To: design team
Subject: kick-off, small assembly robot

Integrators who build work cells for small-part assembly keep asking us for a four-axis SCARA robot arm that picks, inserts and presses parts on a bench. We plan 400 a year. It is a middle-priced machine: buyers compare quotes, but a stopped line costs them more than the robot.

What it must do:
- Reach 400 mm, stroke 200 mm, payload 3 kg. Full reach over an arc of at least 220°; across the front half it must also work as close as 170 mm to the shoulder axis. The tool turns at least one full turn.
- At least 300°/s at both arm joints, 700 mm/s vertically, 1500°/s at the tool. With 3 kg and the arm stretched, both arm joints reach full speed together within 0.25 s.
- Repeat within ±0.02 mm in the plane. Press parts home with 100 N, continuously.
- When power fails the load must not sink, and no axis may need homing afterwards. After a stop, a trapped hand must be freed without drive power.

What it must fit:
- The cell's table: M8 threads, two rows of three, 72.5 mm apart, rows 146 mm apart, and two 6 mm dowels. The base stands between conveyors: 185 mm wide, 225 mm long, mating plugs not counted. Height 800 mm at most.
- Grippers that clamp on a 16 h7 shank over 18 mm, fed by three 4 mm air tubes and a 25-pole D-sub at the arm.
- A separate cabinet, 230 V and 2 kVA, which holds drives and controller.

Two fitters lift it into place: 32 kg at most. It works indoors in dry factory air, two shifts. People will grab any outside cable run, so it must stand a 100 N pull. The customer's fitter must get into the arm without disconnecting a wire.

We are a general machine builder. We cut no gear or belt teeth, and there is money for one costly production tool.

**Design reasoning**

**What the arm has to accelerate**

The hard case is 3 kg at 400 mm with both arm joints starting together. I allow 3.5 kg for the inner link with its gear flanges, 7.2 kg for the outer arm with its drives, and 3.8 kg for the vertical shaft with its load. These masses are estimates.

Treated as points at 100, 300 and 400 mm, they give 3.5 × 0.1² + 7.2 × 0.3² + 3.8 × 0.4² = 1.29 kg m² at the shoulder. The elbow's own acceleration adds 7.2 × 0.3 × 0.1 + 3.8 × 0.4 × 0.2 = 0.52 kg m². Reaching 360°/s in 0.25 s is 25 rad/s², so the shoulder needs 45 N m. If it accelerates or brakes half the time, that is 32 N m continuously. The elbow needs about 19 N m.

**Joints without backlash**

Two links of 200 mm give the reach. A planetary gearbox with 3 arc minutes of play would let the tool wander 0.35 mm at 400 mm, so both joints get 50:1 strain wave units with their own crossed roller bearings. One count of a 17-bit encoder is then 0.4 µm at the tool.

- Shoulder: a size 25 unit and a 400 W servo give 39 N m rated and 98 N m peak. The elbow's smaller set, rated 22 N m, would overheat here.
- Elbow: a size 20 unit and a 200 W servo give 22 and 56 N m.
- Both motors run at 3000 rpm, which is 360°/s at the joint.

The elbow motor could sit in the base and drive through a belt. It weighs only 0.93 kg, and at 200 mm that adds 0.037 kg m², or 3 %. A long springy belt costs more accuracy than that is worth, so the motor stands on the elbow.

**One shaft that lifts and turns**

A roll motor on a lifted carriage would need its cables to follow 200 mm of stroke. I use a bought 16 mm ball screw spline shaft instead. Its screw nut lifts it, its spline nut turns it, and both motors stay still. The price is that the controller must turn the screw nut along with every roll.

The lead is 16 mm, so 3000 rpm gives 800 mm/s. A 100 W servo pushes 0.32 × 2π / 0.016 × 0.9 = 113 N, called 110 N. A 50 W motor would give half and miss the 100 N. The load puts 37 N × 0.016 m / (2π) = 0.09 N m on the motor's 0.32 N m spring brake.

Roll needs 10:1. In one step from 16 teeth, the large pulley would have 160 teeth and measure 153 mm, in an arm 108 mm wide. Two 3GT belts do it, 16 to 48 and 18 to 60 teeth. At the 8.4 N m peak the second pulls 8.4 / 0.0287 = 293 N. It is allowed 15 × 20 = 300 N, so there is no room for a larger motor.

**Stops**

A 17 mm post on the base meets two 14 mm pins under the link at 126°, just past the ±125° range. At 98 N m and a 65 mm lever the force is 1.5 kN. It acts about 20 mm above the post's shoulder and puts some 93 MPa on the 15 mm spigot, which 42CrMo4 carries. At the elbow, M6 screw heads on sleeves meet at 135.6°. On the quill, two clamped collars end the stroke 1 mm past each end. The upper collar has a rubber buffer and a PTFE-faced washer, because it lands on a turning pulley.

**Structure and how it is made**

The base is sand cast in grey iron with one core, then milled. It weighs about 11 kg. Aluminium would save some 7 kg, but the limit of 32 kg doesn't ask for it, and iron is stiffer. Walls are 12 mm and the roof under the drive is 18 mm.

The link and the tray of the outer arm are milled from 6061 plate, since the seats for gears and nut need milling anyway. The link is 42 mm thick with pockets 30 deep. At the lift's 330 N peak its weakest section carries 110 N m × 26 mm / 370 000 mm⁴ = 8 MPa, so stiffness sets its size.

Adapters, nut tower and collars are turned. Motor plates are laser cut, with slots to tension the belts. The two pulleys on the quill's nuts are sawn from toothed bar, as we cut no teeth.

The one costly tool goes to the cover, in ABS with a 3 mm wall. It needs a turret for the quill, a sloping nose and flutes for its screws, which bent sheet can't give in one piece. It is pulled along its height.

**Nine leads across two joints**

Six cables and three air tubes form a bundle 29 mm wide. The shoulder unit's output bore is 19 mm, so they can't pass through the joint. They leave the base by an entry behind the shoulder, climb a bent steel bracket and cross to the arm in a conduit.

One end of the conduit swivels on the elbow axis and the other stands 11 mm from the shoulder axis. The distance between them therefore changes only from 211 to 194 mm over the whole swing. The bracket is 4 mm S355. A level 100 N pull at the mouth of its conduit fitting puts 24.4 N m on the 40 mm of width left at its lowest tie holes, which is 229 MPa against a yield of 355. The bracket's foot pries on its four M3 screws with 100 × 322 / 8.5 / 4 = 950 N each, under half their proof load.

In the arm, conduit, lamp, air ports, D-sub and brake release sit on a steel plate on three posts. The cover carries no lead.

**Building and opening it**

Each joint drive is built on its adapter and lowered in. The roll drive is built on its plate, because its second belt must be in the bearing holder before the shaft closes it. It goes into the arm after the spline nut; then come tower, quill, lift drive and user plate. The arm is screwed to the link from below, and the link to the shoulder from above. For service, the conduit is let out of the bracket's fitting and the cover slides up it. Pins of 6 and 4 mm set the zeros.

**Check against the brief**

- Reach, stroke: met, 400 and 200 mm. Payload 3 kg: drives sized for it, to be proved in test.
- Arc: met, 250°. Tool turn: met, ±360°.
- Close work: met, 2 × 200 × cos 67.5° = 153 mm. With both joints turned far the same way, the outer arm would strike base or bracket. The controller therefore cuts the elbow's range once the shoulder passes 70°. This doesn't touch the front half.
- Speeds: met, 360°/s, 800 mm/s and 1800°/s.
- 0.25 s to full speed: met by calculation. The shoulder has 53 N m left for the motor's rotor.
- ±0.02 mm: to be tested.
- Pressing: met by rating, 110 N. At a steady 100 N the lift motor runs near that rating under a closed cover, so its heat is to be tested.
- Power failure: missed, as the load can sink by turning the roll. The lift brake holds more than three times the load. The roll has no brake and relies on drag, estimated at 0.35 N m against 0.09 N m; to be tested. Drag changes with wear and warmth, so the roll must get a spring brake too, freed by the same button. Its motor ends just under the lift belt, so where the brake fits has to be worked out. No homing: met, as a cell keeps the encoders' turn counts.
- Freeing a hand: a button frees the lift brake from the cabinet's 24 V supply, with the drives off. The load can then sink onto the hand, so the instructions must say to hold the shaft first. The arm joints have no brake, but the force to push them back through 50:1 gears is to be tested.
- Table, shank and air: met; the free shank is 20 mm, with three ball grooves along it.
- Signals: missed; the 25-pole D-sub is there, but only 12 cores run to it. A 25-core cable must replace that one; it is thicker, so its fit in grommets and conduit has to be worked out.
- Supply: not shown yet. The motors are rated 800 W together, against 2 kVA, but that is shaft power. The drives' losses and power factor, the controller and the 24 V supply have to be added before release.
- Base: met, 165 by 201 mm over the connectors. Height: met, about 710 mm over the conduit.
- Mass: met, 28 kg.
- Two shifts: the life of gears, ball screw, belts and bearings is still to be calculated.
- 100 N pull: met at the bracket; the conduit's grip in its fittings and the arm's posts are to be tested. So is the harness's life in twist over two shifts.
- Access without unwiring: met for the robot's own harness. A gripper's plug and tubes must come off if they lack the slack to let the cover rise. The mounting instructions therefore ask for a loop of 520 mm in them, tied up while the robot runs. They leave through the cover's roof and come down outside it, so a rise of 260 mm, which brings its lower edge 29 mm above the lamp, takes 2 × 260 = 520 mm.
- Cost: not costed.

The joint stops are bare metal. The shoulder's post takes peak torque by the sum above. The elbow's screws, and the blow of a slow run-in on both stops, have to be worked out before release. After a hit at full speed the stops must be renewed.

**An unbraked roll and 13 missing cores**

The model that follows has neither the roll brake nor the 25-core cable yet, and it can't be released without both.

design.py (build123d, millimetres) builds the pieces and their assembly, and ends with product, the parts list, where each made piece names the folder of its shop programs. Its other words: bodies: what moves as one, the first standing still; joins: how the copies of a body hold; joints: a tree, each at 0 in the pose drawn; stops: copies that meet at the end of a range; couples: gears, screws, belts and cables; cables: drawn only; order: each copy with the way it comes from, and how far; show: about six seconds of the product at work; stands: false if it is held, hung or bolted down; mounted: what a wall, door or bench holds; slings: cloth or cord fast to two bodies; part_of: the larger machine; in_place: wound, tied or threaded where it sits; yearly: how many are made in a year; spec: the ratings, loads, sizes and flows of such a product; drives: what moves each axis; tools: tool points with their payload; unit: two parts of one bought reducer or screw; tolerances: datums, sizes and fits that matter, by piece. Part 1 of 3:

FILE: design.py
"""Four-axis SCARA robot: 400 mm reach, 200 mm stroke, 3 kg."""
import math
from functools import cache

from build123d import *


# ---------------------------------------------------------------- axes
LINK = 200                                  # shoulder to elbow, and elbow to quill
SHOULDER_POSE = 23
SHOULDER_SWING, ELBOW_SWING, ROLL_SWING = 125, 135, 360
STROKE, OVERRUN = 200, 1                    # the hard stops lie this far past each end of the stroke
GEAR_RATIO = 50                             # both strain wave units
LEAD_IN = 0.5                               # chamfer on seats and spigots
PLAY = 0.03                                 # off a spigot in its H7 seat
PITCH = {3: 0.5, 4: 0.7, 5: 0.8, 6: 1, 8: 1.25}
CLEAR = {3: 3.4, 4: 4.5, 5: 5.5, 6: 6.6, 8: 9}
SINK = {3: 6.9, 4: 9.2, 5: 11.4}            # countersinks for ISO 10642 heads
DOWEL_D, DOWEL_IN, DOWEL_OUT = 4, 8, 6      # ISO 2338, pressed 8 into one piece and standing 6 into the next
PRESS_HOLE, SLIP_HOLE, ZERO_PIN_D = DOWEL_D - 0.01, DOWEL_D + 0.02, 6       # reamed
POST_PRESS, PIN_PRESS = 0.025, 0.04         # on the spigots of the shoulder's stops: light in the iron base, firm in the aluminium link

# ---------------------------------------------------------------- base
BASE_FRONT, BASE_REAR, BASE_HALF, BASE_TOP, BASE_CHAMFER = -58, 134, 60, 183, 17
CAST_DRAFT = 1.1
BASE_WALL, BASE_FLOOR, BASE_ROOF, ROOM_R = 12, 14, 18, 6
FOOT_HALF, FOOT_T, FOOT_FILLET, FOOT_REAR_CHAMFER, FOOT_FRONT_CHAMFER = 82.5, 13, 4, 11, 6
BOLT_X, BOLT_PITCH, BOLT_Y = 37.5, 72.5, 73                     # six M8
FOOT_BOLTS = [(BOLT_X + i * BOLT_PITCH, s * BOLT_Y) for s in (-1, 1) for i in (-1, 0, 1)]
BASE_BORE, BASE_BORE_PLAY = 84, 0.1
FOOT_DOWELS = [(BOLT_X + s * BOLT_PITCH / 2, s * BOLT_Y) for s in (-1, 1)]      # 6 H7 from below, for the table's pins
POST_X, POST_D, POST_H = 66, 17, 23                             # the shoulder's hard stop
POST_SPIGOT, POST_SUNK = 15, 17                                 # solid, pressed into the roof with retaining compound
SHOULDER_ZERO, ELBOW_ZERO = (-38, 45), (0, 44)                  # a 6 pin through the link sets each axis to zero
ENTRY_X, ENTRY_D, ENTRY_H, ENTRY_EDGE = 101.5, 49, 42, 3
ENTRY_HOLE, ENTRY_SPIGOT, ENTRY_THREADED = 40.5, 26, 13         # a locknut holds it under the roof
EARTH_AT, PANEL_EARTH, STUD_L, LUG_T = (113, 0), (0, 63), 10, 0.8

PANEL_T, PANEL_CORNER = 2, 2
PANEL_SCREWS = [(y, z) for y in (-42, 42) for z in (7.5, 175)]
SOCKET_THREAD, UNION_THREAD = 28, 12
SOCKET_FLAT, COUPLING_THREAD, COUPLING_DEPTH = 13.2, 24, 7      # a flat against turning, and the M24 x 1 that locks the cabinet's plug
# Each socket has its own insert and key, so that a lead fits one only: pins as (circle, count), and the key's angle
INSERTS = {"Shoulder": ([(10, 4)], 90), "Quill": ([(14, 8), (5, 2)], 160), "Elbow": ([(11, 5)], 230), "Encoder": ([(15, 10), (6.5, 4)], 300)}
SOCKETS = [(y, z) for z in (40.5, 85.5) for y in (-22, 22)]
UNIONS = [(-36, 128), (-36, 153), (-13, 153)]
DSUB_AT, DSUB_SLOT, DSUB_SCREWS = (25, 137.5), (42, 11), 47     # D-sub 25, mounted from the front
DSUB_FLANGE_T, DSUB_NOSE, DSUB_NOSE_H, DSUB_BEHIND = 1, (38.4, 7.9), 6, 12
JACK_FLATS, JACK_H, JACK_STUD, JACK_THREAD = 4.75, 5, 8, 2.85   # 4-40 UNC for the plug's screws

STRIP_T, STRIP_R = 4, 4                                         # bracket and hanger
BRACKET_W, TONGUE_W, TONGUE_TOP, TONGUE_BOTTOM = 50, 75, 209, 166
BRACKET_KNEE, BRACKET_LEAN, BRACKET_RISE, BRACKET_TOP, BRACKET_END = 280, 36, 121, 449, -15
BRACKET_FITTING_X = 11
BRACKET_SLOT, BRACKET_SLOT_Y = 10, 11                           # the leads leave by it when the cover is to be lifted
TIE_D, TIE_Y, TIE_Z, TIE_ALONG = 5, 17.5, (244, 425), (35, 115)  # pairs of holes for cable ties
TONGUE_SCREWS = [(y, 174.5) for y in (-30, -13, 13, 30)]
BRACKET_X = BASE_REAR - STRIP_T / 2
BRACKET_UPPER_X = BRACKET_X - BRACKET_RISE * math.tan(math.radians(BRACKET_LEAN))
BRACKET_LINE = [(BRACKET_X, TONGUE_BOTTOM), (BRACKET_X, BRACKET_KNEE), (BRACKET_UPPER_X, BRACKET_KNEE + BRACKET_RISE),
                (BRACKET_UPPER_X, BRACKET_TOP - STRIP_T / 2), (BRACKET_END, BRACKET_TOP - STRIP_T / 2)]

# ---------------------------------------------------------------- strain wave units, cup type, sizes 25 and 20
GEAR_25 = dict(flange=107, body=86, pilot=67, circle=96, height=46, body_end=43, spline=63.5, out_circle=42, out_m=8, dowel=48)
GEAR_20 = dict(flange=93, body=72, pilot=56, circle=82, height=38, body_end=29, spline=51, out_circle=32, out_m=6, dowel=43)
SEAL_D, SEAL_H = 68, 6                                          # the elbow unit's lip seal
OUTPUT_DOWEL_R, SHOULDER_DOWEL, ELBOW_DOWEL, ELBOW_DOWEL_UP = 25.5, 24, 28, 3.5
GEAR_FLANGE_T, GEAR_PILOT_H, GEAR_SCREW_START = 10, 3, 22.5
OUTPUT_D, OUTPUT_T, OUTPUT_BORE, OUTPUT_SINK, OUTPUT_SEAL = 60, 16, 19, 2, 21
CORD, GROOVE_DEPTH = 1.5, 1.15                                  # O-rings
ADAPTER_T, ADAPTER_RING, ADAPTER_BORE, PILOT_SEAT = 18, 9, 34, 3.5
ELBOW_RING, ELBOW_BOSS, HEAD_ROOM = 7, 84, 10
WASHER_D, WASHER_T = 18, 3                                      # holds the wave generator on

# ---------------------------------------------------------------- servo motors, 60 and 40 mm frames
FRAME_60 = dict(side=60, corner=3, flange=8, pilot=50, pilot_h=3, circle=70, m=5, holes=4, shaft=14, journal=17, out=30, encoder=22)
FRAME_40 = dict(side=40, corner=2, flange=5, pilot=30, pilot_h=2.5, circle=46, m=4, holes=2, shaft=8, journal=10, out=25, encoder=18.5)
LENGTH_400W, LENGTH_200W, LENGTH_100W, BRAKE_LENGTH = 78, 58, 50, 42.5
SHAFT_STEP, SHAFT_FLAT = 4, 3.4
KEY_W, KEY_L, KEY_FROM, KEY_SUNK = 5, 20, 7, 3                  # DIN 6885 A 5 x 5 x 20
POWER_PLUG, ENCODER_PLUG = (14, 8), (18, 6)                     # one is too thick for the other's socket, the other too wide
PLUG_H, PLUG_NOSE, PLUG_PLAY = 10, 8, 0.1
SOCKET_H, LATCH_W, LATCH_T, LATCH_HOOK = 11, 4, 1, 0.6

# ---------------------------------------------------------------- inner link
LINK_BOTTOM, LINK_T, LINK_R_SHOULDER, LINK_R_ELBOW = 212, 42, 56, 52
LINK_TOP = LINK_BOTTOM + LINK_T
LINK_WELL, ELBOW_WELL, ELBOW_WELL_DEPTH = 90, 50, 25
LINK_POCKET, LINK_POCKET_X, LINK_POCKET_Y, LINK_POCKET_DEPTH, LINK_POCKET_R = (80, 35), -108, 21.5, 30, 11
PIN_D, PIN_H, PIN_R, PIN_ANGLE = 14, 11, 70, 41                 # meet the post at 126 degrees, 2 before the link would meet the entry
PIN_SPIGOT, PIN_SUNK = 12, 20                                   # solid, pressed into the link
SLEEVE_D, SLEEVE_H, SLEEVE_R, SLEEVE_ANGLE = 10, 4.5, 44.5, 31.5    # the heads of their M6 screws, class 12.9, meet at 135.6 degrees
# Both stops take the drive's peak torque and a run-in at 90 degrees a second; the controller's limits act before them. After a harder hit they are renewed.
EDGE_BREAK = 1
SHOULDER_GEAR_Z = BASE_TOP + ADAPTER_RING
SHOULDER_OUTPUT_Z = SHOULDER_GEAR_Z + GEAR_25["height"]
ELBOW_OUTPUT_Z = LINK_TOP - OUTPUT_SINK
ELBOW_GEAR_Z = ELBOW_OUTPUT_Z + GEAR_20["height"]

# ---------------------------------------------------------------- outer arm; x from the elbow
TRAY_BOTTOM, TRAY_T, TRAY_R, TRAY_FRONT, TRAY_REAR = 272, 29, 54, -202, -1
TRAY_TOP = TRAY_BOTTOM + TRAY_T
TRAY_FLOOR, TRAY_WELL, POCKET_R = 6, 96, 8
LIFT_X = -74
LIFT_WINDOW, LIFT_WINDOW_R = (45, 43), 3.5
LIFT_POCKET, ROLL_POCKET, IDLER_POCKET = (-110, -52, -29.5, 29.5), (-146, -97, -43, 25), 53
COVER_TOP, COVER_WALL, COVER_EDGE, COVER_DRAFT, NOSE_DRAFT = 512, 3, 7, 1.2, 4
SLOPE_X, SLOPE_ANGLE, SLOPE_BLEND = -103, 37, 30
FLUTE_X, FLUTE_DEPTH, FLUTE_R, FLUTE_LIP, LEDGE_H = (-144, -19), 10.5, 7, 13, 9.5
COVER_SCREWS = [(x, s * 48.5) for x in FLUTE_X for s in (-1, 1)]
BOSS, LIMITER_D, LIMITER_PRESS = (10, 9.6), 6, 0.05             # a metal sleeve in each boss takes the screw's squeeze
TURRET_TOP, TURRET_D, TURRET_STEP, TURRET_SHOULDER, TURRET_TAPER, TURRET_HOLE, TURRET_BLEND = 492, 53, 481, 57, 5, 46, 4
LAMP_X, LAMP_THREAD, LAMP_RIM, LAMP_RIM_H, LAMP_H, LAMP_BEZEL_H, LAMP_BELOW = -42, 22, 31, 2, 25, 13, 28
ARM_FITTING_X, FITTING_PASS = 0, 55                             # the conduit swivels on the elbow's axis
TOOL_ROW_X, TOOL_DSUB_X = -82.5, -66.5                          # air, brake release and signals for the gripper; a D-sub hood 16.5 thick clears the lamp
*TOOL_UNIONS, RELEASE_AT = [(TOOL_ROW_X, y) for y in (-30, -10, 10, 30)]
USER_T, USER_TOP, USER_HEAD, USER_WAIST, USER_NOSE = 4, COVER_TOP - COVER_WALL - 2, (-95, -35, 43), 33, 7
FRONT_POSTS, REAR_POST, USER_POST_FLATS, POST_STUD = [(-43, -36), (-43, 36)], (36.5, 0), 10, 10     # on the tray and on the elbow adapter
ROOF_WINDOW, ROOF_NECK = (-92, -56, 77), 35

# ---------------------------------------------------------------- quill and its nuts
QUILL_D, QUILL_BORE, QUILL_LEAD, QUILL_TIP, QUILL_LENGTH, QUILL_PLAIN = 16, 11, 16, 112, 380, 44   # tool end 16 h7
TRACK_W, TRACK_DEPTH = 2.4, 0.7
COLLAR_D, COLLAR_H, COLLAR_UP, COLLAR_SLIT, COLLAR_SCREW_X, COLLAR_SEAT, COLLAR_COUNTERBORE = 42, 17, 20, 1.5, 14, 4, 11
ROLL_ZERO = (0, 15)                                             # a 4 pin through collar and nut cover sets lift and roll to zero
BUFFER_D, BUFFER_T = 40, 3
THRUST_WASHER = (24, 42, 1.5)                                   # PTFE side down: its friction arm, 1.9, is under the lead's 2.5, so the stop can't lock
NUT_COVER_D, NUT_COVER_T, NUT_COVER_HOLE, NUT_COVER_CIRCLE = 76, 3, 19, 62
# The compact series of 16 x 16 ball screw spline, whose nuts are their bearings' inner rings; the 48 body of the standard series doesn't fit
NUT_BODY, NUT_FLANGE, NUT_FLANGE_T, NUT_RING_H, NUT_CIRCLE, NUT_SEAT = 42, 54, 5, 15, 48, 32.5
SCREW_NUT = dict(below=22, above=16, circle=25.5)
SPLINE_NUT = dict(below=26, above=20.4, circle=25)
TOWER_FOOT, TOWER_FOOT_T, TOWER_SINK, TOWER_D, TOWER_BORE, TOWER_H, TOWER_DECK = 92, 6, 2, 74, 64, 66, 12
TOWER_CIRCLE, TOWER_SCREW_ANGLES, TOWER_GATE, TOWER_GATE_H = 83, (60, 140, 220, 300), 56, 32
SPLINE_NUT_Z = TRAY_TOP - TOWER_SINK
SCREW_NUT_Z = SPLINE_NUT_Z + TOWER_H

# ---------------------------------------------------------------- belt drives
# 3GT belts, allowed 20 N a mm of width. At peak torque the lift belt pulls 42 N, the first roll belt 122 N and the second 293 N.
BELT_PITCH, BELT_LINE, BELT_BACK = 3, 0.381, 1.3                # the cords lie 0.381 outside a pulley's tips
TOOTH_DEPTH, TOOTH_R, TOOTH_TIP_R = 1.15, 0.87, 0.25            # the 3GT groove
LIFT_BELT = dict(length=396, width=9, teeth=(48, 48), z=378)
FIRST_BELT = dict(length=186, width=9, teeth=(16, 48), z=283.5)
SECOND_BELT = dict(length=282, width=15, teeth=(18, 60), z=311)
IDLER_ANGLE, ROLL_MOTOR_ANGLE = 17, -86
PULLEY_WEB, PULLEY_HOLE, PULLEY_HUB_D, PULLEY_HUB_H, PULLEY_FLANGE = 3, 18, 18, 7, 2
SET_M, SET_L = 4, 5                         # two a pulley: one on the flat, one square to it
PLATE_T, ADJUST = 4, 4                      # the motor plates, and the travel of their slots
ROLL_PLATE = (-161, -83, 42)
ROLL_PLATE_LOBE, ROLL_PLATE_TOWER, ROLL_PLATE_GAP = 47, 99, (-97, 29)
ROLL_SCREWS = [(x, s * 36) for x in (-153, -91) for s in (-1, 1)]
BELT_WINDOW_AT, BELT_WINDOW = (-104.5, 5.5), 7                  # the first belt is plucked through it
NUT_BAR_R, NUT_BAR_END, NUT_BAR_HOLE = 14, 4.5, 20
BEARING_BORE, BEARING_D, BEARING_W, BEARING_FLANGE, BEARING_FLANGE_T = 8, 22, 7, 25, 1.5
HOLDER_D, HOLDER_H, HOLDER_FLANGE, HOLDER_FLANGE_T, HOLDER_CIRCLE, HOLDER_START = 30, 44.5, 44, 5, 37, 13
HOLDER_GATE_X, HOLDER_GATE = 1, (13, 39)                        # pulley and belt go in by it
IDLER_JOURNAL, IDLER_COLLAR, IDLER_COLLAR_T, IDLER_END, IDLER_FLAT_W = 8.005, 11, 1, 3, 6      # ground to k5
CLIP_GROOVE, CLIP_D, CLIP_T, CLIP_SLOT = 6, 12, 0.7, 0.8        # DIN 6799
LIFT_PLATE, LIFT_WINGS, PLATE_CORNER = 44, (32, 88), 5          # the roll plate's screws are reached past it
LIFT_POSTS, LIFT_POST_H = [(x, s * 37) for x in (-75, -61) for s in (-1, 1)], 70
LIFT_MOTOR_Z = TRAY_TOP + LIFT_POST_H
HOLDER_Z = TRAY_TOP - HOLDER_FLANGE_T
IDLER_Z = FIRST_BELT["z"] - 1
STROKE_UP = TRAY_BOTTOM - NUT_COVER_T - QUILL_TIP - COLLAR_UP - COLLAR_H - OVERRUN
UPPER_COLLAR_Z = LIFT_BELT["z"] + LIFT_BELT["width"] + 1 + STROKE + OVERRUN - STROKE_UP + BUFFER_T + THRUST_WASHER[2]

# ---------------------------------------------------------------- conduit and boards
CONDUIT_D, CONDUIT_ROOT, CONDUIT_BORE, CONDUIT_PITCH = 42.5, 39, 36.5, 4.5
CONDUIT_ARM_R, CONDUIT_BASE_R, CONDUIT_FOOT_R = 123, 110, 75    # the arch's middle line
FITTING_D, FITTING_H, FITTING_THREAD, FITTING_SOCKET, FITTING_BORE = 51, 39, 40, 20, 34
FITTING_PITCH, FITTING_NECK, LOCKNUT_FLATS, LOCKNUT_H = 1.5, 15, 47, 7     # M40 x 1.5, on the cable entry too
FITTING_FLATS, FITTING_HEX_H, FITTING_TURN = 46, 11, -45
RIBS, RIB_STEP, RIB_Z, RIB, CATCH = 4, 15, 17, (3.5, 15), (14, 11)      # three groups of ribs, with a catch between them
GLAND_FLATS, GLAND_HEX_H, GLAND_LIP, GLAND_HOLE = 46, 8, 2.5, 32
INSERT_D, INSERT_SQUEEZE = 38.4, 1.5
SWIVEL_D, SWIVEL_H, CLAW = 45, 15, 0.6                          # the ring in a fitting whose claw catches in a rib
WRAP_T, WRAP_SHORT = 1, 30                                      # the harness's spiral wrap ends short of the fittings
HANGER_X, HANGER_TOP, HANGER_BOTTOM, HANGER_TOE, HANGER_W = -41.5, USER_TOP - USER_T, 380, -58, 58
HANGER_WINDOW, HANGER_WINDOW_Z, HANGER_EARTH = 36, 446, (-10, 388)
HANGER_SCREWS = [(-52.5, s * 23.5) for s in (-1, 1)]
HANGER_LINE = [(HANGER_X, HANGER_BOTTOM), (HANGER_X, HANGER_TOP - STRIP_T / 2), (HANGER_TOE, HANGER_TOP - STRIP_T / 2)]
GROMMET_D, GROMMET_T, GROMMET_CIRCLE, GROMMET_SLIT, GROMMET_GRIP = 35.5, 10, 23, 0.3, 0.3
TIE_W, TIE_T, TIE_INSIDE = 3.6, 1.1, (31.6, 9.2)
# What runs from base to arm: diameter, angle in the grommets, lane on the bracket and height over it
TRUNK = {"roll": (6, 88, 12.75, 3.1), "lift": (6, 44, 6.75, 3.1), "elbow": (6, 0, 0.75, 3.1), "encoders": (6, -44, -5.25, 3.1), "signals": (5, -85, -10.75, 2.6),
         "earth": (2.5, -118, -14.5, 1.4), "air 1": (4, -149, -2.25, 7.1), "air 2": (4, 177, 3.75, 7.1), "air 3": (4, 143, 9.75, 7.1)}
BOARD_T, BOARD_HOLE, BOARD_CORNER, STANDOFF_H = 1.6, 3.2, 2, 8
BASE_BOARD, BASE_BOARD_X = (84, 76), 56
BASE_BOARD_HOLES = [(-37, -33), (-37, 33), (37, -10), (37, 10)]
ARM_BOARD, ARM_BOARD_Z = (60, 48), 422
ARM_BOARD_HOLES = [(x, y) for x in (-25.5, 25.5) for y in (-19.5, 19.5)]
BASE_HEADERS = dict(cabinet=(22, 27), shoulder=(-18, -27), arm=(14, -27))
ARM_HEADERS = dict(trunk=(0, 17), elbow=(0, -16), lift=(17, -5), roll=(-17, 5), lamp=(-19, -8), release=(24, 8))
HEADER_H = 6
CELL_AT, CELL_PEG_D, CELL_PEGS = (-2, 0), 2.6, [(-23.2, 6), (23.2, -6)]      # AA holder

SLANT = Plane((BRACKET_X, 0, BRACKET_KNEE), x_dir=(0, 1, 0), z_dir=(1, 0, math.tan(math.radians(BRACKET_LEAN)))).location
UP, DOWN = (Align.CENTER, Align.CENTER, Align.MIN), (Align.CENTER, Align.CENTER, Align.MAX)
CUT, FAR = Mode.SUBTRACT, 100


def tan(angle):
    return math.tan(math.radians(angle))


def polar(r, angle, about=(0, 0)):
    return about[0] + r * math.cos(math.radians(angle)), about[1] + r * math.sin(math.radians(angle))


def ring(d, count, start=0, about=(0, 0)):
    return [polar(d / 2, start + 360 * k / count, about) for k in range(count)]


def at(points, z):
    return [(x, y, z) for x, y in points]


def tip_radius(teeth):
    return BELT_PITCH * teeth / math.tau - BELT_LINE


def centres(belt):
    """The distance between a belt's two pulleys."""
    small, large = (BELT_PITCH * z / math.pi for z in belt["teeth"])
    free = belt["length"] - math.pi * (small + large) / 2
    return (free + math.sqrt(free ** 2 - 2 * (large - small) ** 2)) / 4


def core_depth(m, depth):
    """How deep the tap drill goes under a blind thread."""
    return depth + 2 * PITCH[m]


def pilot_drill(d):
    """The drill that goes before a reamer, and 1 deeper."""
    return round(d) - (0.2 if d < 13 else 0.5)


QUILL_AT = (-LINK, 0)
IDLER_AT = polar(centres(SECOND_BELT), IDLER_ANGLE, QUILL_AT)
ROLL_MOTOR_AT = polar(centres(FIRST_BELT), ROLL_MOTOR_ANGLE, IDLER_AT)
ROLL_MOTOR_SCREWS = ring(FRAME_40["circle"], 2, 135, ROLL_MOTOR_AT)
HOLDER_SCREWS = ring(HOLDER_CIRCLE, 3, 180 + IDLER_ANGLE + HOLDER_START, IDLER_AT)
TOWER_SCREWS = [polar(TOWER_CIRCLE / 2, IDLER_ANGLE + a, QUILL_AT) for a in TOWER_SCREW_ANGLES]
STOP_PINS = [polar(PIN_R, 180 + s * PIN_ANGLE) for s in (-1, 1)]
TRAY_STOPS = [polar(SLEEVE_R, 180 + s * SLEEVE_ANGLE) for s in (-1, 1)]
LINK_STOP = (SLEEVE_R - LINK, 0)
BASE_STANDOFFS = [(BASE_BOARD_X + x, y) for x, y in BASE_BOARD_HOLES]
HANGER_STANDOFFS = [(x, ARM_BOARD_Z + y) for x, y in ARM_BOARD_HOLES]
OUTPUT_DOWEL = polar(OUTPUT_DOWEL_R, GEAR_SCREW_START)
LINK_DOWELS = [OUTPUT_DOWEL, polar(OUTPUT_DOWEL_R, -GEAR_SCREW_START, (-LINK, 0))]
LINK_ZEROS = [SHOULDER_ZERO, (ELBOW_ZERO[0] - LINK, ELBOW_ZERO[1])]
TOWER_DOWEL = polar(TOWER_CIRCLE / 2, 180 + IDLER_ANGLE, QUILL_AT)

# Blind threads: size, depth and places
BASE_TOP_THREAD = (5, 12.5, ring(GEAR_25["circle"], 8, GEAR_SCREW_START))
BASE_REAR_THREADS = [(4, 9.5, PANEL_SCREWS)]
TONGUE_THREAD = (3, 7.5, TONGUE_SCREWS)
LINK_TOP_THREAD = (6, 13, [LINK_STOP])
TRAY_TOP_THREADS = [(4, 9, COVER_SCREWS + ROLL_SCREWS), (5, 11.5, LIFT_POSTS), (6, 11.5, FRONT_POSTS)]
TRAY_SEAT_THREADS = [(3, 8, ring(NUT_CIRCLE, 6, 0, QUILL_AT)), (4, 8, TOWER_SCREWS)]
TRAY_UNDER_THREAD = (3, 7, ring(NUT_COVER_CIRCLE, 3, 0, QUILL_AT))
MOTOR_THREAD, REAR_POST_THREAD = (5, 9.5, ring(FRAME_60["circle"], 4, 45)), (6, 11.5, [REAR_POST])
TOWER_THREAD = (3, 8, ring(NUT_CIRCLE, 6))


# ================================================================ features
def section(points):
    """Half of a turned section, as (radius, z)."""
    with BuildSketch(Plane.XZ) as half:
        with BuildLine():
            Polyline(*points, close=True)
        make_face()
    return half.sketch


@cache
def blind_thread(m, depth):
    core, bottom = (m - PITCH[m]) / 2, core_depth(m, depth)
    with BuildPart() as hole:
        revolve(section([(0, 0), (m / 2, 0), (m / 2, -depth), (core, -depth), (core, -bottom), (0, -bottom - core * tan(31))]), Axis.Z)
    return hole.part


def tap(face, m, depth, places):
    """Blind threads, sunk into a face."""
    with Locations(face), Locations(*places):
        add(blind_thread(m, depth), mode=CUT)


@cache
def blind_reamed(d, depth):
    core = pilot_drill(d) / 2
    with BuildPart() as hole:
        revolve(section([(0, 0), (d / 2, 0), (d / 2, -depth), (core, -depth), (core, -depth - 1), (0, -depth - 1 - core * tan(31))]), Axis.Z)
    return hole.part


def ream(face, d, depth, places):
    """Blind reamed holes."""
    with Locations(face), Locations(*places):
        add(blind_reamed(d, depth), mode=CUT)


def drill(face, d, depth, places):
    with Locations(face), Locations(*places):
        Cylinder(d / 2, depth, align=DOWN, mode=CUT)


def seat(face, d, depth, place=(0, 0)):
    """A bore with its lead-in."""
    with Locations(face), Locations(place):
        Cylinder(d / 2, depth, align=DOWN, mode=CUT)
        Cone(d / 2, d / 2 + LEAD_IN, LEAD_IN, align=DOWN, mode=CUT)


def above(z):
    return Plane.XY.offset(z)


def beneath(z):
    """A face that looks down; places on it are given by flipped()."""
    return Plane((0, 0, z), x_dir=(1, 0, 0), z_dir=(0, 0, -1))


def flipped(places):
    return [(x, -y) for x, y in places]


def strip_section(line):
    """The edge view of a bent strip, from its middle line."""
    with BuildSketch(Plane.XZ) as edge:
        with BuildLine():
            FilletPolyline(*line, radius=STRIP_R + STRIP_T / 2)
            offset(amount=STRIP_T / 2, side=Side.BOTH, kind=Kind.INTERSECTION)
        make_face()
        for (x, z), (x1, z1) in (line[:2], line[:-3:-1]):
            with Locations(Location((x, z, 0), math.degrees(math.atan2(z - z1, x - x1)))):
                Rectangle(STRIP_T, 2 * STRIP_T, align=(Align.MIN, Align.CENTER), mode=CUT)
    return edge.sketch


@cache
def toothed(teeth):
    """A 3GT pulley's outline, with a tooth on +x: round grooves and rounded tips."""
    tip = tip_radius(teeth)
    with BuildSketch() as wheel:
        Circle(tip)
        with PolarLocations(tip - TOOTH_DEPTH + TOOTH_R, teeth, 180 / teeth):
            Circle(TOOTH_R, mode=CUT)
        fillet([v for v in wheel.vertices() if abs(v.Y) > 0.01], TOOTH_TIP_R)
    return wheel.sketch


def countersink(face, m, places):
    with Locations(face), Locations(*places):
        Cone(CLEAR[m] / 2, SINK[m] / 2, (SINK[m] - CLEAR[m]) / 2, align=DOWN, mode=CUT)


# ================================================================ base
def base_plan(half, front_chamfer, rear_chamfer, grow=0):
    """The front falls away from the parting line by the casting's draft."""
    nose = BASE_FRONT + (half - front_chamfer) * tan(CAST_DRAFT)
    side = [(nose, half - front_chamfer), (BASE_FRONT + front_chamfer, half)]
    side += [(BASE_REAR - rear_chamfer, half), (BASE_REAR + grow, half - rear_chamfer - grow)] if rear_chamfer else [(BASE_REAR + grow, half)]
    return [(BASE_FRONT, 0), *flipped(side), *side[::-1]]


def base_room(past=1):
    """The cored room, open to the rear."""
    half, front = BASE_HALF - BASE_WALL, BASE_FRONT + BASE_WALL
    with BuildPart() as room:
        with BuildSketch(above(BASE_FLOOR)) as plan:
            with Locations((front, 0)):
                Rectangle(BASE_REAR + past - front, 2 * half, align=(Align.MIN, Align.CENTER))
            chamfer(plan.vertices().group_by(Axis.X)[0], BASE_CHAMFER - BASE_WALL / 2)
        extrude(amount=BASE_TOP - BASE_ROOF - BASE_FLOOR)
        fillet([e for e in room.edges() if e.center().X < BASE_REAR], ROOM_R)
    return room.part


def make_base():
    rear = Plane.YZ.offset(BASE_REAR)
    with BuildPart() as base:
        with BuildSketch():
            Polygon(*base_plan(BASE_HALF, BASE_CHAMFER, 0), align=None)
        extrude(amount=BASE_TOP)
        with BuildSketch():
            Polygon(*base_plan(FOOT_HALF, FOOT_FRONT_CHAMFER, FOOT_REAR_CHAMFER), align=None)
        extrude(amount=FOOT_T)
        with BuildSketch(rear):                                 # the blend between foot and wall
            with Locations((0, FOOT_T)):
                Rectangle(2 * (BASE_HALF + FOOT_FILLET), FOOT_FILLET, align=(Align.CENTER, Align.MIN))
            with Locations(*[(s * (BASE_HALF + FOOT_FILLET), FOOT_T + FOOT_FILLET) for s in (-1, 1)]):
                Circle(FOOT_FILLET, mode=CUT)
        extrude(amount=BASE_FRONT + BASE_CHAMFER - BASE_REAR)
        add(base_room(), mode=CUT)
        drill(above(FOOT_T), CLEAR[8], FOOT_T, FOOT_BOLTS)
        seat(above(BASE_TOP), BASE_BORE, BASE_ROOF + 1)
        seat(above(BASE_TOP), ENTRY_HOLE, BASE_ROOF + 1, (ENTRY_X, 0))
        tap(above(BASE_TOP), *BASE_TOP_THREAD)
        seat(above(BASE_TOP), POST_SPIGOT, BASE_ROOF + 1, (POST_X, 0))
        ream(above(BASE_TOP), PRESS_HOLE, DOWEL_IN, [(GEAR_25["dowel"], 0)])
        ream(above(BASE_TOP), ZERO_PIN_D, DOWEL_IN, [SHOULDER_ZERO])
        ream(beneath(0), ZERO_PIN_D, DOWEL_IN, flipped(FOOT_DOWELS))
        with Locations((BASE_REAR, 0, BASE_TOP)):               # rebate for the bracket's tongue
            Box(STRIP_T, TONGUE_W + 1, BASE_ROOF, align=(Align.MAX, Align.CENTER, Align.MAX), mode=CUT)
        for threads in BASE_REAR_THREADS:
            tap(rear, *threads)
        tap(rear.offset(-STRIP_T), *TONGUE_THREAD)
        drill(above(BASE_FLOOR), 3, BASE_FLOOR, BASE_STANDOFFS)  # M3
        drill(above(BASE_FLOOR), 4, BASE_FLOOR, [EARTH_AT])      # M4
    return base.part


def dsub_cutout():
    with BuildSketch() as cutout:
        RectangleRounded(*DSUB_SLOT[::-1], 2)
        SlotCenterToCenter(DSUB_SCREWS, CLEAR[3], rotation=90)
    return cutout.sketch


def panel_outline():
    with BuildSketch() as outline:
        with Locations((0, BASE_TOP / 2)):
            RectangleRounded(2 * BASE_HALF, BASE_TOP - 1, PANEL_CORNER)
        for d, places in ((CLEAR[4], PANEL_SCREWS), (SOCKET_THREAD + 0.5, SOCKETS), (UNION_THREAD + 0.5, UNIONS)):
            with Locations(*places):
                Circle(d / 2, mode=CUT)
        with Locations(*[(y, z + SOCKET_FLAT + 0.2) for y, z in SOCKETS]):
            Rectangle(SOCKET_THREAD / 2, 2, align=(Align.CENTER, Align.MIN))
        with Locations(DSUB_AT):
            add(dsub_cutout(), mode=CUT)
    return outline.sketch


def make_rear_panel():
    with BuildPart() as panel:
        extrude(panel_outline(), PANEL_T)
    return panel.part


def make_conduit_bracket():
    slant = Plane(SLANT).offset(STRIP_T)
    with BuildPart() as bracket:
        extrude(strip_section(BRACKET_LINE), BRACKET_W / 2, both=True)
        with BuildSketch(Plane.YZ.offset(BASE_REAR)) as tongue:
            with Locations((0, TONGUE_BOTTOM)):
                Rectangle(TONGUE_W, TONGUE_TOP - TONGUE_BOTTOM, align=(Align.CENTER, Align.MIN))
            fillet(tongue.vertices(), PANEL_CORNER)
        extrude(amount=-STRIP_T)
        drill(above(BRACKET_TOP), FITTING_THREAD + 0.5, STRIP_T, [(BRACKET_FITTING_X, 0)])
        with Locations((BRACKET_FITTING_X, BRACKET_SLOT_Y, BRACKET_TOP)):
            Box(BRACKET_W, BRACKET_SLOT, STRIP_T, align=(Align.MAX, Align.CENTER, Align.MAX), mode=CUT)
        for x, z in zip((BRACKET_X, BRACKET_UPPER_X), TIE_Z):
            drill(Plane.YZ.offset(x + STRIP_T), TIE_D, 2 * STRIP_T, [(-TIE_Y, z), (TIE_Y, z)])
        drill(slant, TIE_D, 2 * STRIP_T, [(s * TIE_Y, along) for along in TIE_ALONG for s in (-1, 1)])
        drill(Plane.YZ.offset(BASE_REAR), CLEAR[3], STRIP_T, TONGUE_SCREWS)
        countersink(Plane.YZ.offset(BASE_REAR), 3, TONGUE_SCREWS)
    return bracket.part


def entry_profile():
    bore, spigot, r, c = FITTING_BORE / 2, FITTING_THREAD / 2, ENTRY_D / 2, 1
    return [(bore + c, ENTRY_H), (r, ENTRY_H), (r, 0), (spigot, 0), (spigot, c - ENTRY_SPIGOT), (spigot - c, -ENTRY_SPIGOT),
            (bore + c, -ENTRY_SPIGOT), (bore, c - ENTRY_SPIGOT), (bore, ENTRY_H - c)]


def make_cable_entry():
    with BuildPart() as entry:
        revolve(section(entry_profile()), Axis.Z)
        fillet(entry.edges().filter_by(GeomType.CIRCLE).group_by(Axis.Z)[-1].sort_by(SortBy.RADIUS)[-1], ENTRY_EDGE)
    return entry.part


def sleeve_profile(d, h, bore):
    """A plain sleeve with broken edges."""
    r, c = d / 2, 0.3
    return [(bore / 2, h), (r - c, h), (r, h - c), (r, c), (r - c, 0), (bore / 2, 0)]


def stop_profile(d, h, spigot, sunk, press):
    """A solid stop; z = 0 is its shoulder."""
    r, s, c = d / 2, (spigot + press) / 2, LEAD_IN
    return [(0, h), (r - c, h), (r, h - c), (r, 0), (s, 0), (s, 2 * c - sunk), (s - c, -sunk), (0, -sunk)]


POST_PROFILE = stop_profile(POST_D, POST_H, POST_SPIGOT, POST_SUNK, POST_PRESS)
PIN_PROFILE = stop_profile(PIN_D, PIN_H, PIN_SPIGOT, PIN_SUNK, PIN_PRESS)
SLEEVE_PROFILE = sleeve_profile(SLEEVE_D, SLEEVE_H, 6.1)
WASHER_PROFILE = sleeve_profile(WASHER_D, WASHER_T, CLEAR[5])


def make_stop_post():
    with BuildPart() as post:
        revolve(section(POST_PROFILE), Axis.Z)
    return post.part


def make_stop_pin():
    with BuildPart() as pin:
        revolve(section(PIN_PROFILE), Axis.Z)
    return pin.part


def make_stop_sleeve():
    with BuildPart() as sleeve:
        revolve(section(SLEEVE_PROFILE), Axis.Z)
    return sleeve.part


def make_shaft_washer():
    with BuildPart() as washer:
        revolve(section(WASHER_PROFILE), Axis.Z)
    return washer.part


# ================================================================ shoulder and elbow
def adapter_profile(gear, ring_t, boss):
    """The gear's face is z = 0. H7 seats for the gear's pilot and the motor's, each with its O-ring's groove."""
    r, pilot, motor, bore, c = gear["flange"] / 2, gear["pilot"] / 2, FRAME_60["pilot"] / 2, ADAPTER_BORE / 2, LEAD_IN
    groove, low, s = pilot + 2, -ADAPTER_T, boss / 2
    outside = [(r, c - ring_t), (r - c, -ring_t), (s, -ring_t), (s, low + c), (s - c, low)]
    return [(groove, 0), (r - c, 0), (r, -c), *outside, (motor + 2, low), (motor + 2, low + GROOVE_DEPTH), (motor + 0.3, low + GROOVE_DEPTH),
            (motor, low + GROOVE_DEPTH + 0.3), (motor, low + PILOT_SEAT), (bore, low + PILOT_SEAT),
            (bore, -PILOT_SEAT), (pilot, -PILOT_SEAT), (pilot, -GROOVE_DEPTH - 0.3), (pilot + 0.3, -GROOVE_DEPTH), (groove, -GROOVE_DEPTH)]


SHOULDER_ADAPTER = adapter_profile(GEAR_25, ADAPTER_RING, BASE_BORE - BASE_BORE_PLAY)
ELBOW_ADAPTER = adapter_profile(GEAR_20, ELBOW_RING, ELBOW_BOSS)


def adapter(gear, profile):
    with BuildPart() as plate:
        revolve(section(profile), Axis.Z)
        drill(above(0), CLEAR[5], ADAPTER_T, ring(gear["circle"], 8, GEAR_SCREW_START))
        tap(beneath(-ADAPTER_T), *MOTOR_THREAD)
    return plate.part


def make_shoulder_adapter():
    with BuildPart() as plate:
        add(adapter(GEAR_25, SHOULDER_ADAPTER))
        drill(above(0), SLIP_HOLE, ADAPTER_RING, [(GEAR_25["dowel"], 0)])
    return plate.part


def make_elbow_adapter():
    with BuildPart() as plate:
        add(adapter(GEAR_20, ELBOW_ADAPTER))
        drill(beneath(-ADAPTER_T), HEAD_ROOM, ADAPTER_T - ELBOW_RING, ring(GEAR_20["circle"], 8, GEAR_SCREW_START))
        tap(beneath(-ADAPTER_T), *REAR_POST_THREAD)
        drill(above(0), SLIP_HOLE, ELBOW_DOWEL_UP + 1, [(GEAR_20["dowel"], 0)])
    return plate.part


def make_circular_spline(gear):
    """The unit's case: circular spline and the outer ring of its crossed roller bearing."""
    spline, body, pilot = gear["spline"] / 2, (gear["body"] - PLAY) / 2, (gear["pilot"] - PLAY) / 2
    race, end, room, out = gear["height"] - OUTPUT_T + 1, gear["body_end"], max(spline + 1.5, OUTPUT_D / 2 + 0.5), OUTPUT_D / 2 + 0.03
    with BuildPart() as case:
        revolve(section([(spline, -GEAR_PILOT_H), (pilot - 0.3, -GEAR_PILOT_H), (pilot, 0.3 - GEAR_PILOT_H), (pilot, 0), (gear["flange"] / 2 - 0.4, 0),
                         (gear["flange"] / 2, 0.4), (gear["flange"] / 2, GEAR_FLANGE_T), (body, GEAR_FLANGE_T), (body, end - LEAD_IN), (body - LEAD_IN, end),
                         (out, end), (out, race + 5.03), (out + 3, race + 5.03), (out + 3, race - 0.03), (out, race - 0.03), (out, race - 0.8),
                         (room, race - 0.8), (room, 12), (spline, 12)]), Axis.Z)
        drill(above(GEAR_FLANGE_T), CLEAR[5], GEAR_FLANGE_T, ring(gear["circle"], 8, GEAR_SCREW_START))
        drill(above(GEAR_FLANGE_T), SLIP_HOLE, GEAR_FLANGE_T, [(gear["dowel"], 0)])
    return case.part


def make_lip_seal():
    with BuildPart() as seal:
        revolve(section(sleeve_profile(SEAL_D, SEAL_H, OUTPUT_D)), Axis.Z)
    return seal.part


def make_flexspline(gear):
    """The thin cup, with the output flange that is the bearing's inner ring."""
    cup, top, out = gear["spline"] / 2 - 0.1, gear["height"], (OUTPUT_D - PLAY) / 2
    floor, groove = top - OUTPUT_T, OUTPUT_SEAL / 2 + CORD + 0.2
    with BuildPart() as output:
        revolve(section([(cup - 0.7, -1), (cup, -1), (cup, floor), (out, floor), (out, floor + 1), (out + 3, floor + 1), (out + 3, floor + 6), (out, floor + 6),
                         (out, top - 0.3), (out - 0.3, top), (groove, top), (groove, top - GROOVE_DEPTH), (OUTPUT_BORE / 2, top - GROOVE_DEPTH),
                         (OUTPUT_BORE / 2, floor - 1), (cup - 0.7, floor - 1)]), Axis.Z)
        drill(above(top), gear["out_m"], OUTPUT_T - 1, ring(gear["out_circle"], 8))
        drill(above(top), SLIP_HOLE, DOWEL_OUT + 1, [OUTPUT_DOWEL])
    return output.part


HUB_FROM, HUB_TO = SHAFT_STEP - ADAPTER_T, FRAME_60["out"] - ADAPTER_T + 0.5


def make_wave_generator(gear):
    """Cam and thin bearing, drawn round, on a keyed hub."""
    cam, bore = gear["spline"] / 2 - 0.85, FRAME_60["shaft"] / 2 + 0.01
    with BuildPart() as generator:
        revolve(section([(bore, HUB_FROM), (13, HUB_FROM), (13, 1), (cam - 7, 1), (cam - 7, 0), (cam, 0), (cam, 9), (cam - 7, 9), (cam - 7, 7), (13, 7),
                         (13, HUB_TO), (bore, HUB_TO)]), Axis.Z)
        with Locations((0, 0, HUB_FROM)):
            Box(bore + KEY_W - KEY_SUNK + 0.3, KEY_W + 0.02, HUB_TO - HUB_FROM, align=(Align.MIN, Align.CENTER, Align.MIN), mode=CUT)
    return generator.part


# ================================================================ servo motors: flange at z = 0, shaft along +z
def motor_holes(frame):
    return ring(frame["circle"], frame["holes"], 45)


def motor_section(frame, z, relieved=True):
    with BuildSketch(above(z)) as square:
        Rectangle(frame["side"], frame["side"])
        chamfer(square.vertices(), frame["corner"])
        for x, y in motor_holes(frame):
            if relieved:
                with Locations((x + math.copysign(frame["m"], x), y + math.copysign(frame["m"], y))):
                    RectangleRounded(4.1 * frame["m"], 4.1 * frame["m"], frame["m"], mode=CUT)
            else:
                with Locations((x, y)):
                    Circle(CLEAR[frame["m"]] / 2, mode=CUT)
    return square.sketch


def plug_section(plug, play=0):
    """One corner is cut off, so that a plug goes in one way only."""
    wide, thick = plug
    with BuildSketch() as keyed:
        Rectangle(thick - 2 - play, wide - 2 - play)
        chamfer(keyed.vertices().group_by(Axis.X)[-1].sort_by(Axis.Y)[-1], 2)
    return keyed.sketch


def motor_socket(plug):
    with BuildPart() as socket:
        Box(*plug[::-1], SOCKET_H, align=DOWN)
        extrude(plug_section(plug), -PLUG_NOSE, mode=CUT)
    return socket.part


PLUG_PAIR = (POWER_PLUG, ENCODER_PLUG)


def tail_sockets(frame, length):
    """Power and encoder socket, on opposite sides, open toward the tail."""
    return [Rot(0, 0, a) * Pos((frame["side"] + thick) / 2, 0, 2 - length) * Rot(180, 0, 0) for a, (_, thick) in zip((90, -90), PLUG_PAIR)]


BRAKE_SOCKETS = [Rot(0, 0, a) * Pos((FRAME_40["side"] + thick) / 2, 0, -LENGTH_100W - 16) for a, (_, thick) in zip((-90, 90), PLUG_PAIR)]


def make_motor(frame, length, sockets=True):
    journal = frame["journal"] / 2 + 0.03
    with BuildPart() as motor:
        extrude(motor_section(frame, 0, False), -frame["flange"])
        extrude(motor_section(frame, -frame["flange"]), frame["flange"] - length)
        Cylinder((frame["pilot"] - PLAY) / 2, frame["pilot_h"], align=UP)
        drill(above(frame["pilot_h"]), 2 * journal, length + frame["pilot_h"], [(0, 0)])
        drill(above(-8), frame["side"] / 2 + 1, length - 16, [(0, 0)])
        for place, plug in zip(tail_sockets(frame, length), PLUG_PAIR if sockets else ()):
            with Locations(place):
                add(motor_socket(plug))
    return motor.part


def make_rotor(frame, length):
    shaft, journal, core, out = frame["shaft"] / 2 - 0.005, frame["journal"] / 2, frame["side"] / 4, frame["out"]
    step = SHAFT_STEP if frame is FRAME_60 else frame["pilot_h"]
    with BuildPart() as rotor:
        revolve(section([(0, out), (shaft - LEAD_IN, out), (shaft, out - LEAD_IN), (shaft, step), (journal, step), (journal, -8.05), (core, -8.05),
                         (core, 8.05 - length), (journal, 8.05 - length), (journal, 1 - length), (0, 1 - length)]), Axis.Z)
        if frame is FRAME_60:
            with BuildSketch(Plane.YZ.offset(frame["shaft"] / 2 - KEY_SUNK)):
                with Locations((0, KEY_FROM + KEY_L / 2)):
                    SlotOverall(KEY_L, KEY_W, rotation=90)
            extrude(amount=KEY_W, mode=CUT)
            drill(above(out), 5, 12, [(0, 0)])
        else:
            with Locations((SHAFT_FLAT, 0, SHAFT_STEP)):
                Box(shaft, 2 * shaft, out, align=(Align.MIN, Align.CENTER, Align.MIN), mode=CUT)
    return rotor.part


def make_brake():
    with BuildPart() as brake:
        extrude(motor_section(FRAME_40, -LENGTH_100W), -BRAKE_LENGTH)
        for place, plug in zip(BRAKE_SOCKETS, PLUG_PAIR):
            with Locations(place):
                add(motor_socket(plug))
    return brake.part


def make_encoder(frame):
    with BuildPart() as encoder:
        if frame is FRAME_60:
            Cylinder(frame["side"] / 2 - 3, frame["encoder"], align=DOWN)
            fillet(encoder.edges().sort_by(Axis.Z)[0], 3)
        else:
            extrude(motor_section(frame, 0), -frame["encoder"])
            with Locations(*at(ring(frame["side"] + 2, 2, 135), -frame["encoder"])):
                Cylinder(2.3, 1.4, align=DOWN)
    return encoder.part


def make_plug(size):
    wide, thick = size
    with BuildPart() as plug:
        Box(thick - 0.4, wide, PLUG_H, align=UP)
        chamfer(plug.edges().group_by(Axis.Z)[-1], 0.7)
        extrude(plug_section(size, PLUG_PLAY), 0.5 - PLUG_NOSE)
        with BuildSketch(Plane.YZ):                             # the latch, which hooks behind the socket
            side, hook = wide / 2 + 0.05, -SOCKET_H - 0.1
            Polygon((side - 1, 3), (side, 3), (side, hook), (side - 0.05 - LATCH_HOOK, hook), (side, hook - 1.6), (side + LATCH_T, hook - 1.6), (side + LATCH_T, 6), (side - 1, 6), align=None)
        extrude(amount=LATCH_W / 2, both=True)
    return plug.part


def make_key():
    with BuildPart() as key:
        with BuildSketch(Plane.YZ):
            SlotOverall(KEY_L, KEY_W, rotation=90)
        extrude(amount=KEY_W)
    return key.part


# ================================================================ inner link
def two_ended(x0, r0, x1, r1):
    """Two round ends and the straight sides between them."""
    angle = math.degrees(math.acos((r0 - r1) / (x1 - x0)))
    a, b = polar(r0, angle, (x0, 0)), polar(r1, angle, (x1, 0))
    with BuildSketch() as outline:
        with BuildLine():
            ThreePointArc(a, (x0 - r0, 0), (a[0], -a[1]))
            Line((a[0], -a[1]), (b[0], -b[1]))
            ThreePointArc((b[0], -b[1]), (x1 + r1, 0), b)
            Line(b, a)
        make_face()
    return outline.sketch


def link_outline():
    return two_ended(-LINK, LINK_R_ELBOW, 0, LINK_R_SHOULDER)


def link_pockets():
    """Two pockets in the underside, with a rib between them."""
    with BuildSketch() as pockets:
        with Locations((LINK_POCKET_X, -LINK_POCKET_Y), (LINK_POCKET_X, LINK_POCKET_Y)):
            RectangleRounded(*LINK_POCKET, LINK_POCKET_R)
    return pockets.sketch


LINK_SHOULDER_SEAT = SHOULDER_OUTPUT_Z - LINK_BOTTOM

def make_inner_link():
    with BuildPart() as link:
        extrude(link_outline(), LINK_T)
        chamfer(link.edges().group_by(Axis.Z)[-1] + link.edges().group_by(Axis.Z)[0], EDGE_BREAK)
        extrude(link_pockets(), LINK_POCKET_DEPTH, mode=CUT)
        seat(beneath(0), LINK_WELL, LINK_SHOULDER_SEAT - OUTPUT_SINK)
        seat(beneath(LINK_SHOULDER_SEAT - OUTPUT_SINK), OUTPUT_D, OUTPUT_SINK)
        drill(above(LINK_T), CLEAR[8], LINK_T, ring(GEAR_25["out_circle"], 8))
        seat(beneath(0), ELBOW_WELL, ELBOW_WELL_DEPTH, (-LINK, 0))
        seat(above(LINK_T), OUTPUT_D, OUTPUT_SINK, (-LINK, 0))
        drill(above(LINK_T), CLEAR[6], LINK_T, ring(GEAR_20["out_circle"], 8, 0, (-LINK, 0)))
        ream(beneath(0), PIN_SPIGOT, PIN_SUNK + 1, flipped(STOP_PINS))
        for place in flipped(STOP_PINS):
            seat(beneath(0), PIN_SPIGOT, 1, place)
        ream(beneath(LINK_SHOULDER_SEAT), PRESS_HOLE, DOWEL_IN, flipped(LINK_DOWELS[:1]))
        ream(above(LINK_T - OUTPUT_SINK), PRESS_HOLE, DOWEL_IN, LINK_DOWELS[1:])
        drill(above(LINK_T), ZERO_PIN_D, LINK_T, LINK_ZEROS)
        tap(above(LINK_T), *LINK_TOP_THREAD)
    return link.part


# ================================================================ outer arm
def tray_outline():
    return two_ended(TRAY_FRONT, TRAY_R, TRAY_REAR, TRAY_R)


def tray_pocket():
    """Room for the lift motor and the first roll belt."""
    with BuildSketch() as pocket:
        for x0, x1, y0, y1 in (LIFT_POCKET, ROLL_POCKET):
            with Locations(((x0 + x1) / 2, (y0 + y1) / 2)):
                RectangleRounded(x1 - x0, y1 - y0, POCKET_R)
        with Locations(IDLER_AT):
            Circle(IDLER_POCKET / 2)
    return pocket.sketch


def lift_window():
    with BuildSketch() as window:
        with Locations((LIFT_POCKET[1] - LIFT_WINDOW[0] / 2, 0)):
            RectangleRounded(*LIFT_WINDOW, LIFT_WINDOW_R)
    return window.sketch


TRAY_GEAR_SEAT = ELBOW_GEAR_Z - GEAR_FLANGE_T - TRAY_BOTTOM


def make_tray():
    with BuildPart() as tray:
        extrude(tray_outline(), TRAY_T)
        chamfer(tray.edges().group_by(Axis.Z)[-1] + tray.edges().group_by(Axis.Z)[0], LEAD_IN)
        with BuildSketch(above(TRAY_FLOOR)):
            add(tray_pocket())
        extrude(amount=TRAY_T, mode=CUT)
        extrude(lift_window(), TRAY_FLOOR, mode=CUT)
        seat(above(TRAY_T), TRAY_WELL, TRAY_T - TRAY_GEAR_SEAT)
        seat(above(TRAY_GEAR_SEAT), GEAR_20["body"], TRAY_GEAR_SEAT)
        drill(above(TRAY_GEAR_SEAT), 5, TRAY_GEAR_SEAT, ring(GEAR_20["circle"], 8, GEAR_SCREW_START))      # M5
        drill(above(TRAY_GEAR_SEAT), 6, TRAY_GEAR_SEAT, TRAY_STOPS)     # M6
        drill(above(TRAY_GEAR_SEAT), ZERO_PIN_D, TRAY_GEAR_SEAT, [ELBOW_ZERO])
        drill(above(TRAY_GEAR_SEAT), PRESS_HOLE, TRAY_GEAR_SEAT, [(GEAR_20["dowel"], 0)])
        seat(above(TRAY_T), TOWER_FOOT, TOWER_SINK, QUILL_AT)
        seat(above(TRAY_T - TOWER_SINK), NUT_BODY, TRAY_T, QUILL_AT)
        for threads in TRAY_TOP_THREADS:
            tap(above(TRAY_T), *threads)
        for threads in TRAY_SEAT_THREADS:
            tap(above(TRAY_T - TOWER_SINK), *threads)
        ream(above(TRAY_T - TOWER_SINK), PRESS_HOLE, DOWEL_IN, [TOWER_DOWEL])
        tap(beneath(0), *TRAY_UNDER_THREAD)
    return tray.part


def cover_section(z, inset, fluted):
    """The cover's plan at height z over the tray, inset from its skin."""
    shrink = inset + z * tan(COVER_DRAFT)
    half, front = TRAY_R - shrink, TRAY_FRONT + z * (tan(NOSE_DRAFT) - tan(COVER_DRAFT))
    turn = math.degrees(math.acos(1 - FLUTE_DEPTH / (FLUTE_R + FLUTE_LIP)))
    wide = (FLUTE_R + FLUTE_LIP) * math.sin(math.radians(turn))
    with BuildSketch(above(z)) as plan:
        with BuildLine() as side:
            start = (front, half)
            for x in FLUTE_X if fluted else ():
                lips = [polar(FLUTE_LIP - shrink, 90 + s * turn, (x + s * wide, TRAY_R - FLUTE_LIP)) for s in (-1, 1)]
                Line(start, (x - wide, half))
                RadiusArc((x - wide, half), lips[0], FLUTE_LIP - shrink)
                ThreePointArc(lips[0], (x, half - FLUTE_DEPTH), lips[1])
                RadiusArc(lips[1], (x + wide, half), FLUTE_LIP - shrink)
                start = (x + wide, half)
            Line(start, (TRAY_REAR, half))
            mirror(side.line, Plane.XZ)
            ThreePointArc((front, half), (front - half, 0), (front, -half))
            ThreePointArc((TRAY_REAR, half), (TRAY_REAR + half, 0), (TRAY_REAR, -half))
        make_face()
    return plan.sketch


COVER_H = COVER_TOP - TRAY_TOP


@cache
def cover_body(inset):
    """The cover as a solid: its skin, or with the wall as inset its room."""
    top, ledge, reach = COVER_H - inset, LEDGE_H - inset, 1.5 * LINK
    crest = SLOPE_X + inset * tan(SLOPE_ANGLE / 2)
    turret, step, foot = TURRET_TOP - TRAY_TOP, TURRET_STEP - TRAY_TOP, COVER_H / 2
    base = TURRET_SHOULDER / 2 + (step - foot) * tan(TURRET_TAPER)
    with BuildPart() as body:
        loft([cover_section(ledge, inset, True), cover_section(COVER_H + 1, inset, True)], ruled=True)
        with BuildSketch(Plane.XZ) as side:
            Polygon((crest, top), (crest - reach * 0.6, top - reach * 0.6 * tan(SLOPE_ANGLE)), (crest - reach * 0.6, 0), (reach, 0), (reach, top), align=None)
            fillet(side.vertices().sort_by_distance((crest, top, 0))[0], SLOPE_BLEND - inset)
        extrude(amount=2 * TRAY_R, both=True, mode=Mode.INTERSECT)
        roof = [f for f in body.faces() if f.normal_at().Z > 0.5]
        fillet([e for f in roof for e in f.edges() if e.bounding_box().size.Y < TRAY_R or e.geom_type != GeomType.LINE], COVER_EDGE - inset)
        loft([cover_section(-1 if inset else 0, inset, False), cover_section(ledge, inset, False)], ruled=True)
        if inset:
            outline = [(base - inset, foot), (TURRET_SHOULDER / 2 - inset - 1, step - 1), (TURRET_D / 2 - inset, turret - inset), (0, turret - inset)]
        else:
            outline = [(base, foot), (TURRET_SHOULDER / 2, step - 1), (TURRET_D / 2 + 0.9, step), (TURRET_D / 2, turret - 1), (TURRET_D / 2 - 1, turret), (0, turret)]
        revolve(section([(r - LINK, z) for r, z in [(0, foot), *outline]]), Axis((-LINK, 0, 0), (0, 0, 1)))
        fillet([e for e in body.edges(Select.NEW) if e.bounding_box().size.Z > 1 and e.geom_type != GeomType.LINE], TURRET_BLEND + inset)
    return body.part


def cover_bosses():
    """Under each ledge a boss runs down to the tray"""
    with BuildPart() as bosses:
        with BuildSketch():
            for x, y in COVER_SCREWS:
                with Locations((x, y)):
                    RectangleRounded(*BOSS, 1.5)
        extrude(amount=LEDGE_H - 1, taper=-1)
    return bosses.part


def cover_openings():
    """What the core shuts off against the cavity."""
    with BuildPart() as openings:
        with BuildSketch(above(COVER_H)) as window:             # over the user plate: the cover carries no lead
            front, rear, wide = ROOF_WINDOW
            with Locations((front, 0)):
                Rectangle(rear - front, wide, align=(Align.MIN, Align.CENTER))
                Rectangle(ARM_FITTING_X - front, ROOF_NECK, align=(Align.MIN, Align.CENTER))
            with Locations((ARM_FITTING_X, 0)):
                Circle(FITTING_PASS / 2)
            fillet([v for v in window.vertices() if abs(v.Y) > 1], COVER_WALL)
        extrude(amount=-COVER_WALL - 1)
        with Locations((-LINK, 0, TURRET_TOP - TRAY_TOP)):
            Cylinder(TURRET_HOLE / 2, COVER_WALL + 1, align=DOWN)
        with Locations(*at(COVER_SCREWS, LEDGE_H)):
            Cylinder((LIMITER_D - LIMITER_PRESS) / 2, LEDGE_H + 1, align=DOWN)
    return openings.part


def make_cover():
    with BuildPart() as cover:
        add(cover_body(0))
        add(cover_body(COVER_WALL), mode=CUT)
        add(cover_bosses())
        add(cover_openings(), mode=CUT)
    return cover.part


def make_board_hanger():
    """Hangs under the user plate by two ears, between which the leads pass"""
    web = Plane.YZ.offset(HANGER_X + STRIP_T)
    with BuildPart() as hanger:
        extrude(strip_section(HANGER_LINE), HANGER_W / 2, both=True)
        with BuildSketch(web):
            with Locations((0, HANGER_WINDOW_Z)):
                RectangleRounded(HANGER_WINDOW, FAR, PLATE_CORNER, align=(Align.CENTER, Align.MIN))
        extrude(amount=-FAR, mode=CUT)
        drill(web, 3, 2 * STRIP_T, HANGER_STANDOFFS)            # M3
        drill(web, 4, 2 * STRIP_T, [HANGER_EARTH])              # M4
        drill(above(HANGER_TOP), 4, STRIP_T, HANGER_SCREWS)     # M4
    return hanger.part


def user_plate_outline():
    front, rear, half = USER_HEAD
    with BuildSketch() as outline:
        add(two_ended(ARM_FITTING_X, USER_WAIST, REAR_POST[0], USER_NOSE))
        with Locations((front, 0)):
            Rectangle(ARM_FITTING_X - front, 2 * USER_WAIST, align=(Align.MIN, Align.CENTER))
            RectangleRounded(rear - front, 2 * half, PLATE_CORNER, align=(Align.MIN, Align.CENTER))
        for d, places in ((FITTING_THREAD, [(ARM_FITTING_X, 0)]), (LAMP_THREAD, [(LAMP_X, 0)]), (UNION_THREAD, [*TOOL_UNIONS, RELEASE_AT])):
            with Locations(*places):
                Circle((d + 0.5) / 2, mode=CUT)
        with Locations((TOOL_DSUB_X, 0)):
            add(dsub_cutout(), mode=CUT)
    return outline.sketch


USER_SINKS = {4: HANGER_SCREWS, 5: [*FRONT_POSTS, REAR_POST]}


def make_user_plate():
    """Stands on three posts, 2 clear of the cover, and carries the conduit, the lamp and all that the user plugs in"""
    with BuildPart() as plate:
        extrude(user_plate_outline(), USER_T)
        for m, places in USER_SINKS.items():
            drill(above(USER_T), CLEAR[m], USER_T, places)
            countersink(above(USER_T), m, places)
    return plate.part


def nut_cover_outline():
    with BuildSketch() as outline:
        Circle(NUT_COVER_D / 2)
        Circle(NUT_COVER_HOLE / 2, mode=CUT)
    return outline.sketch
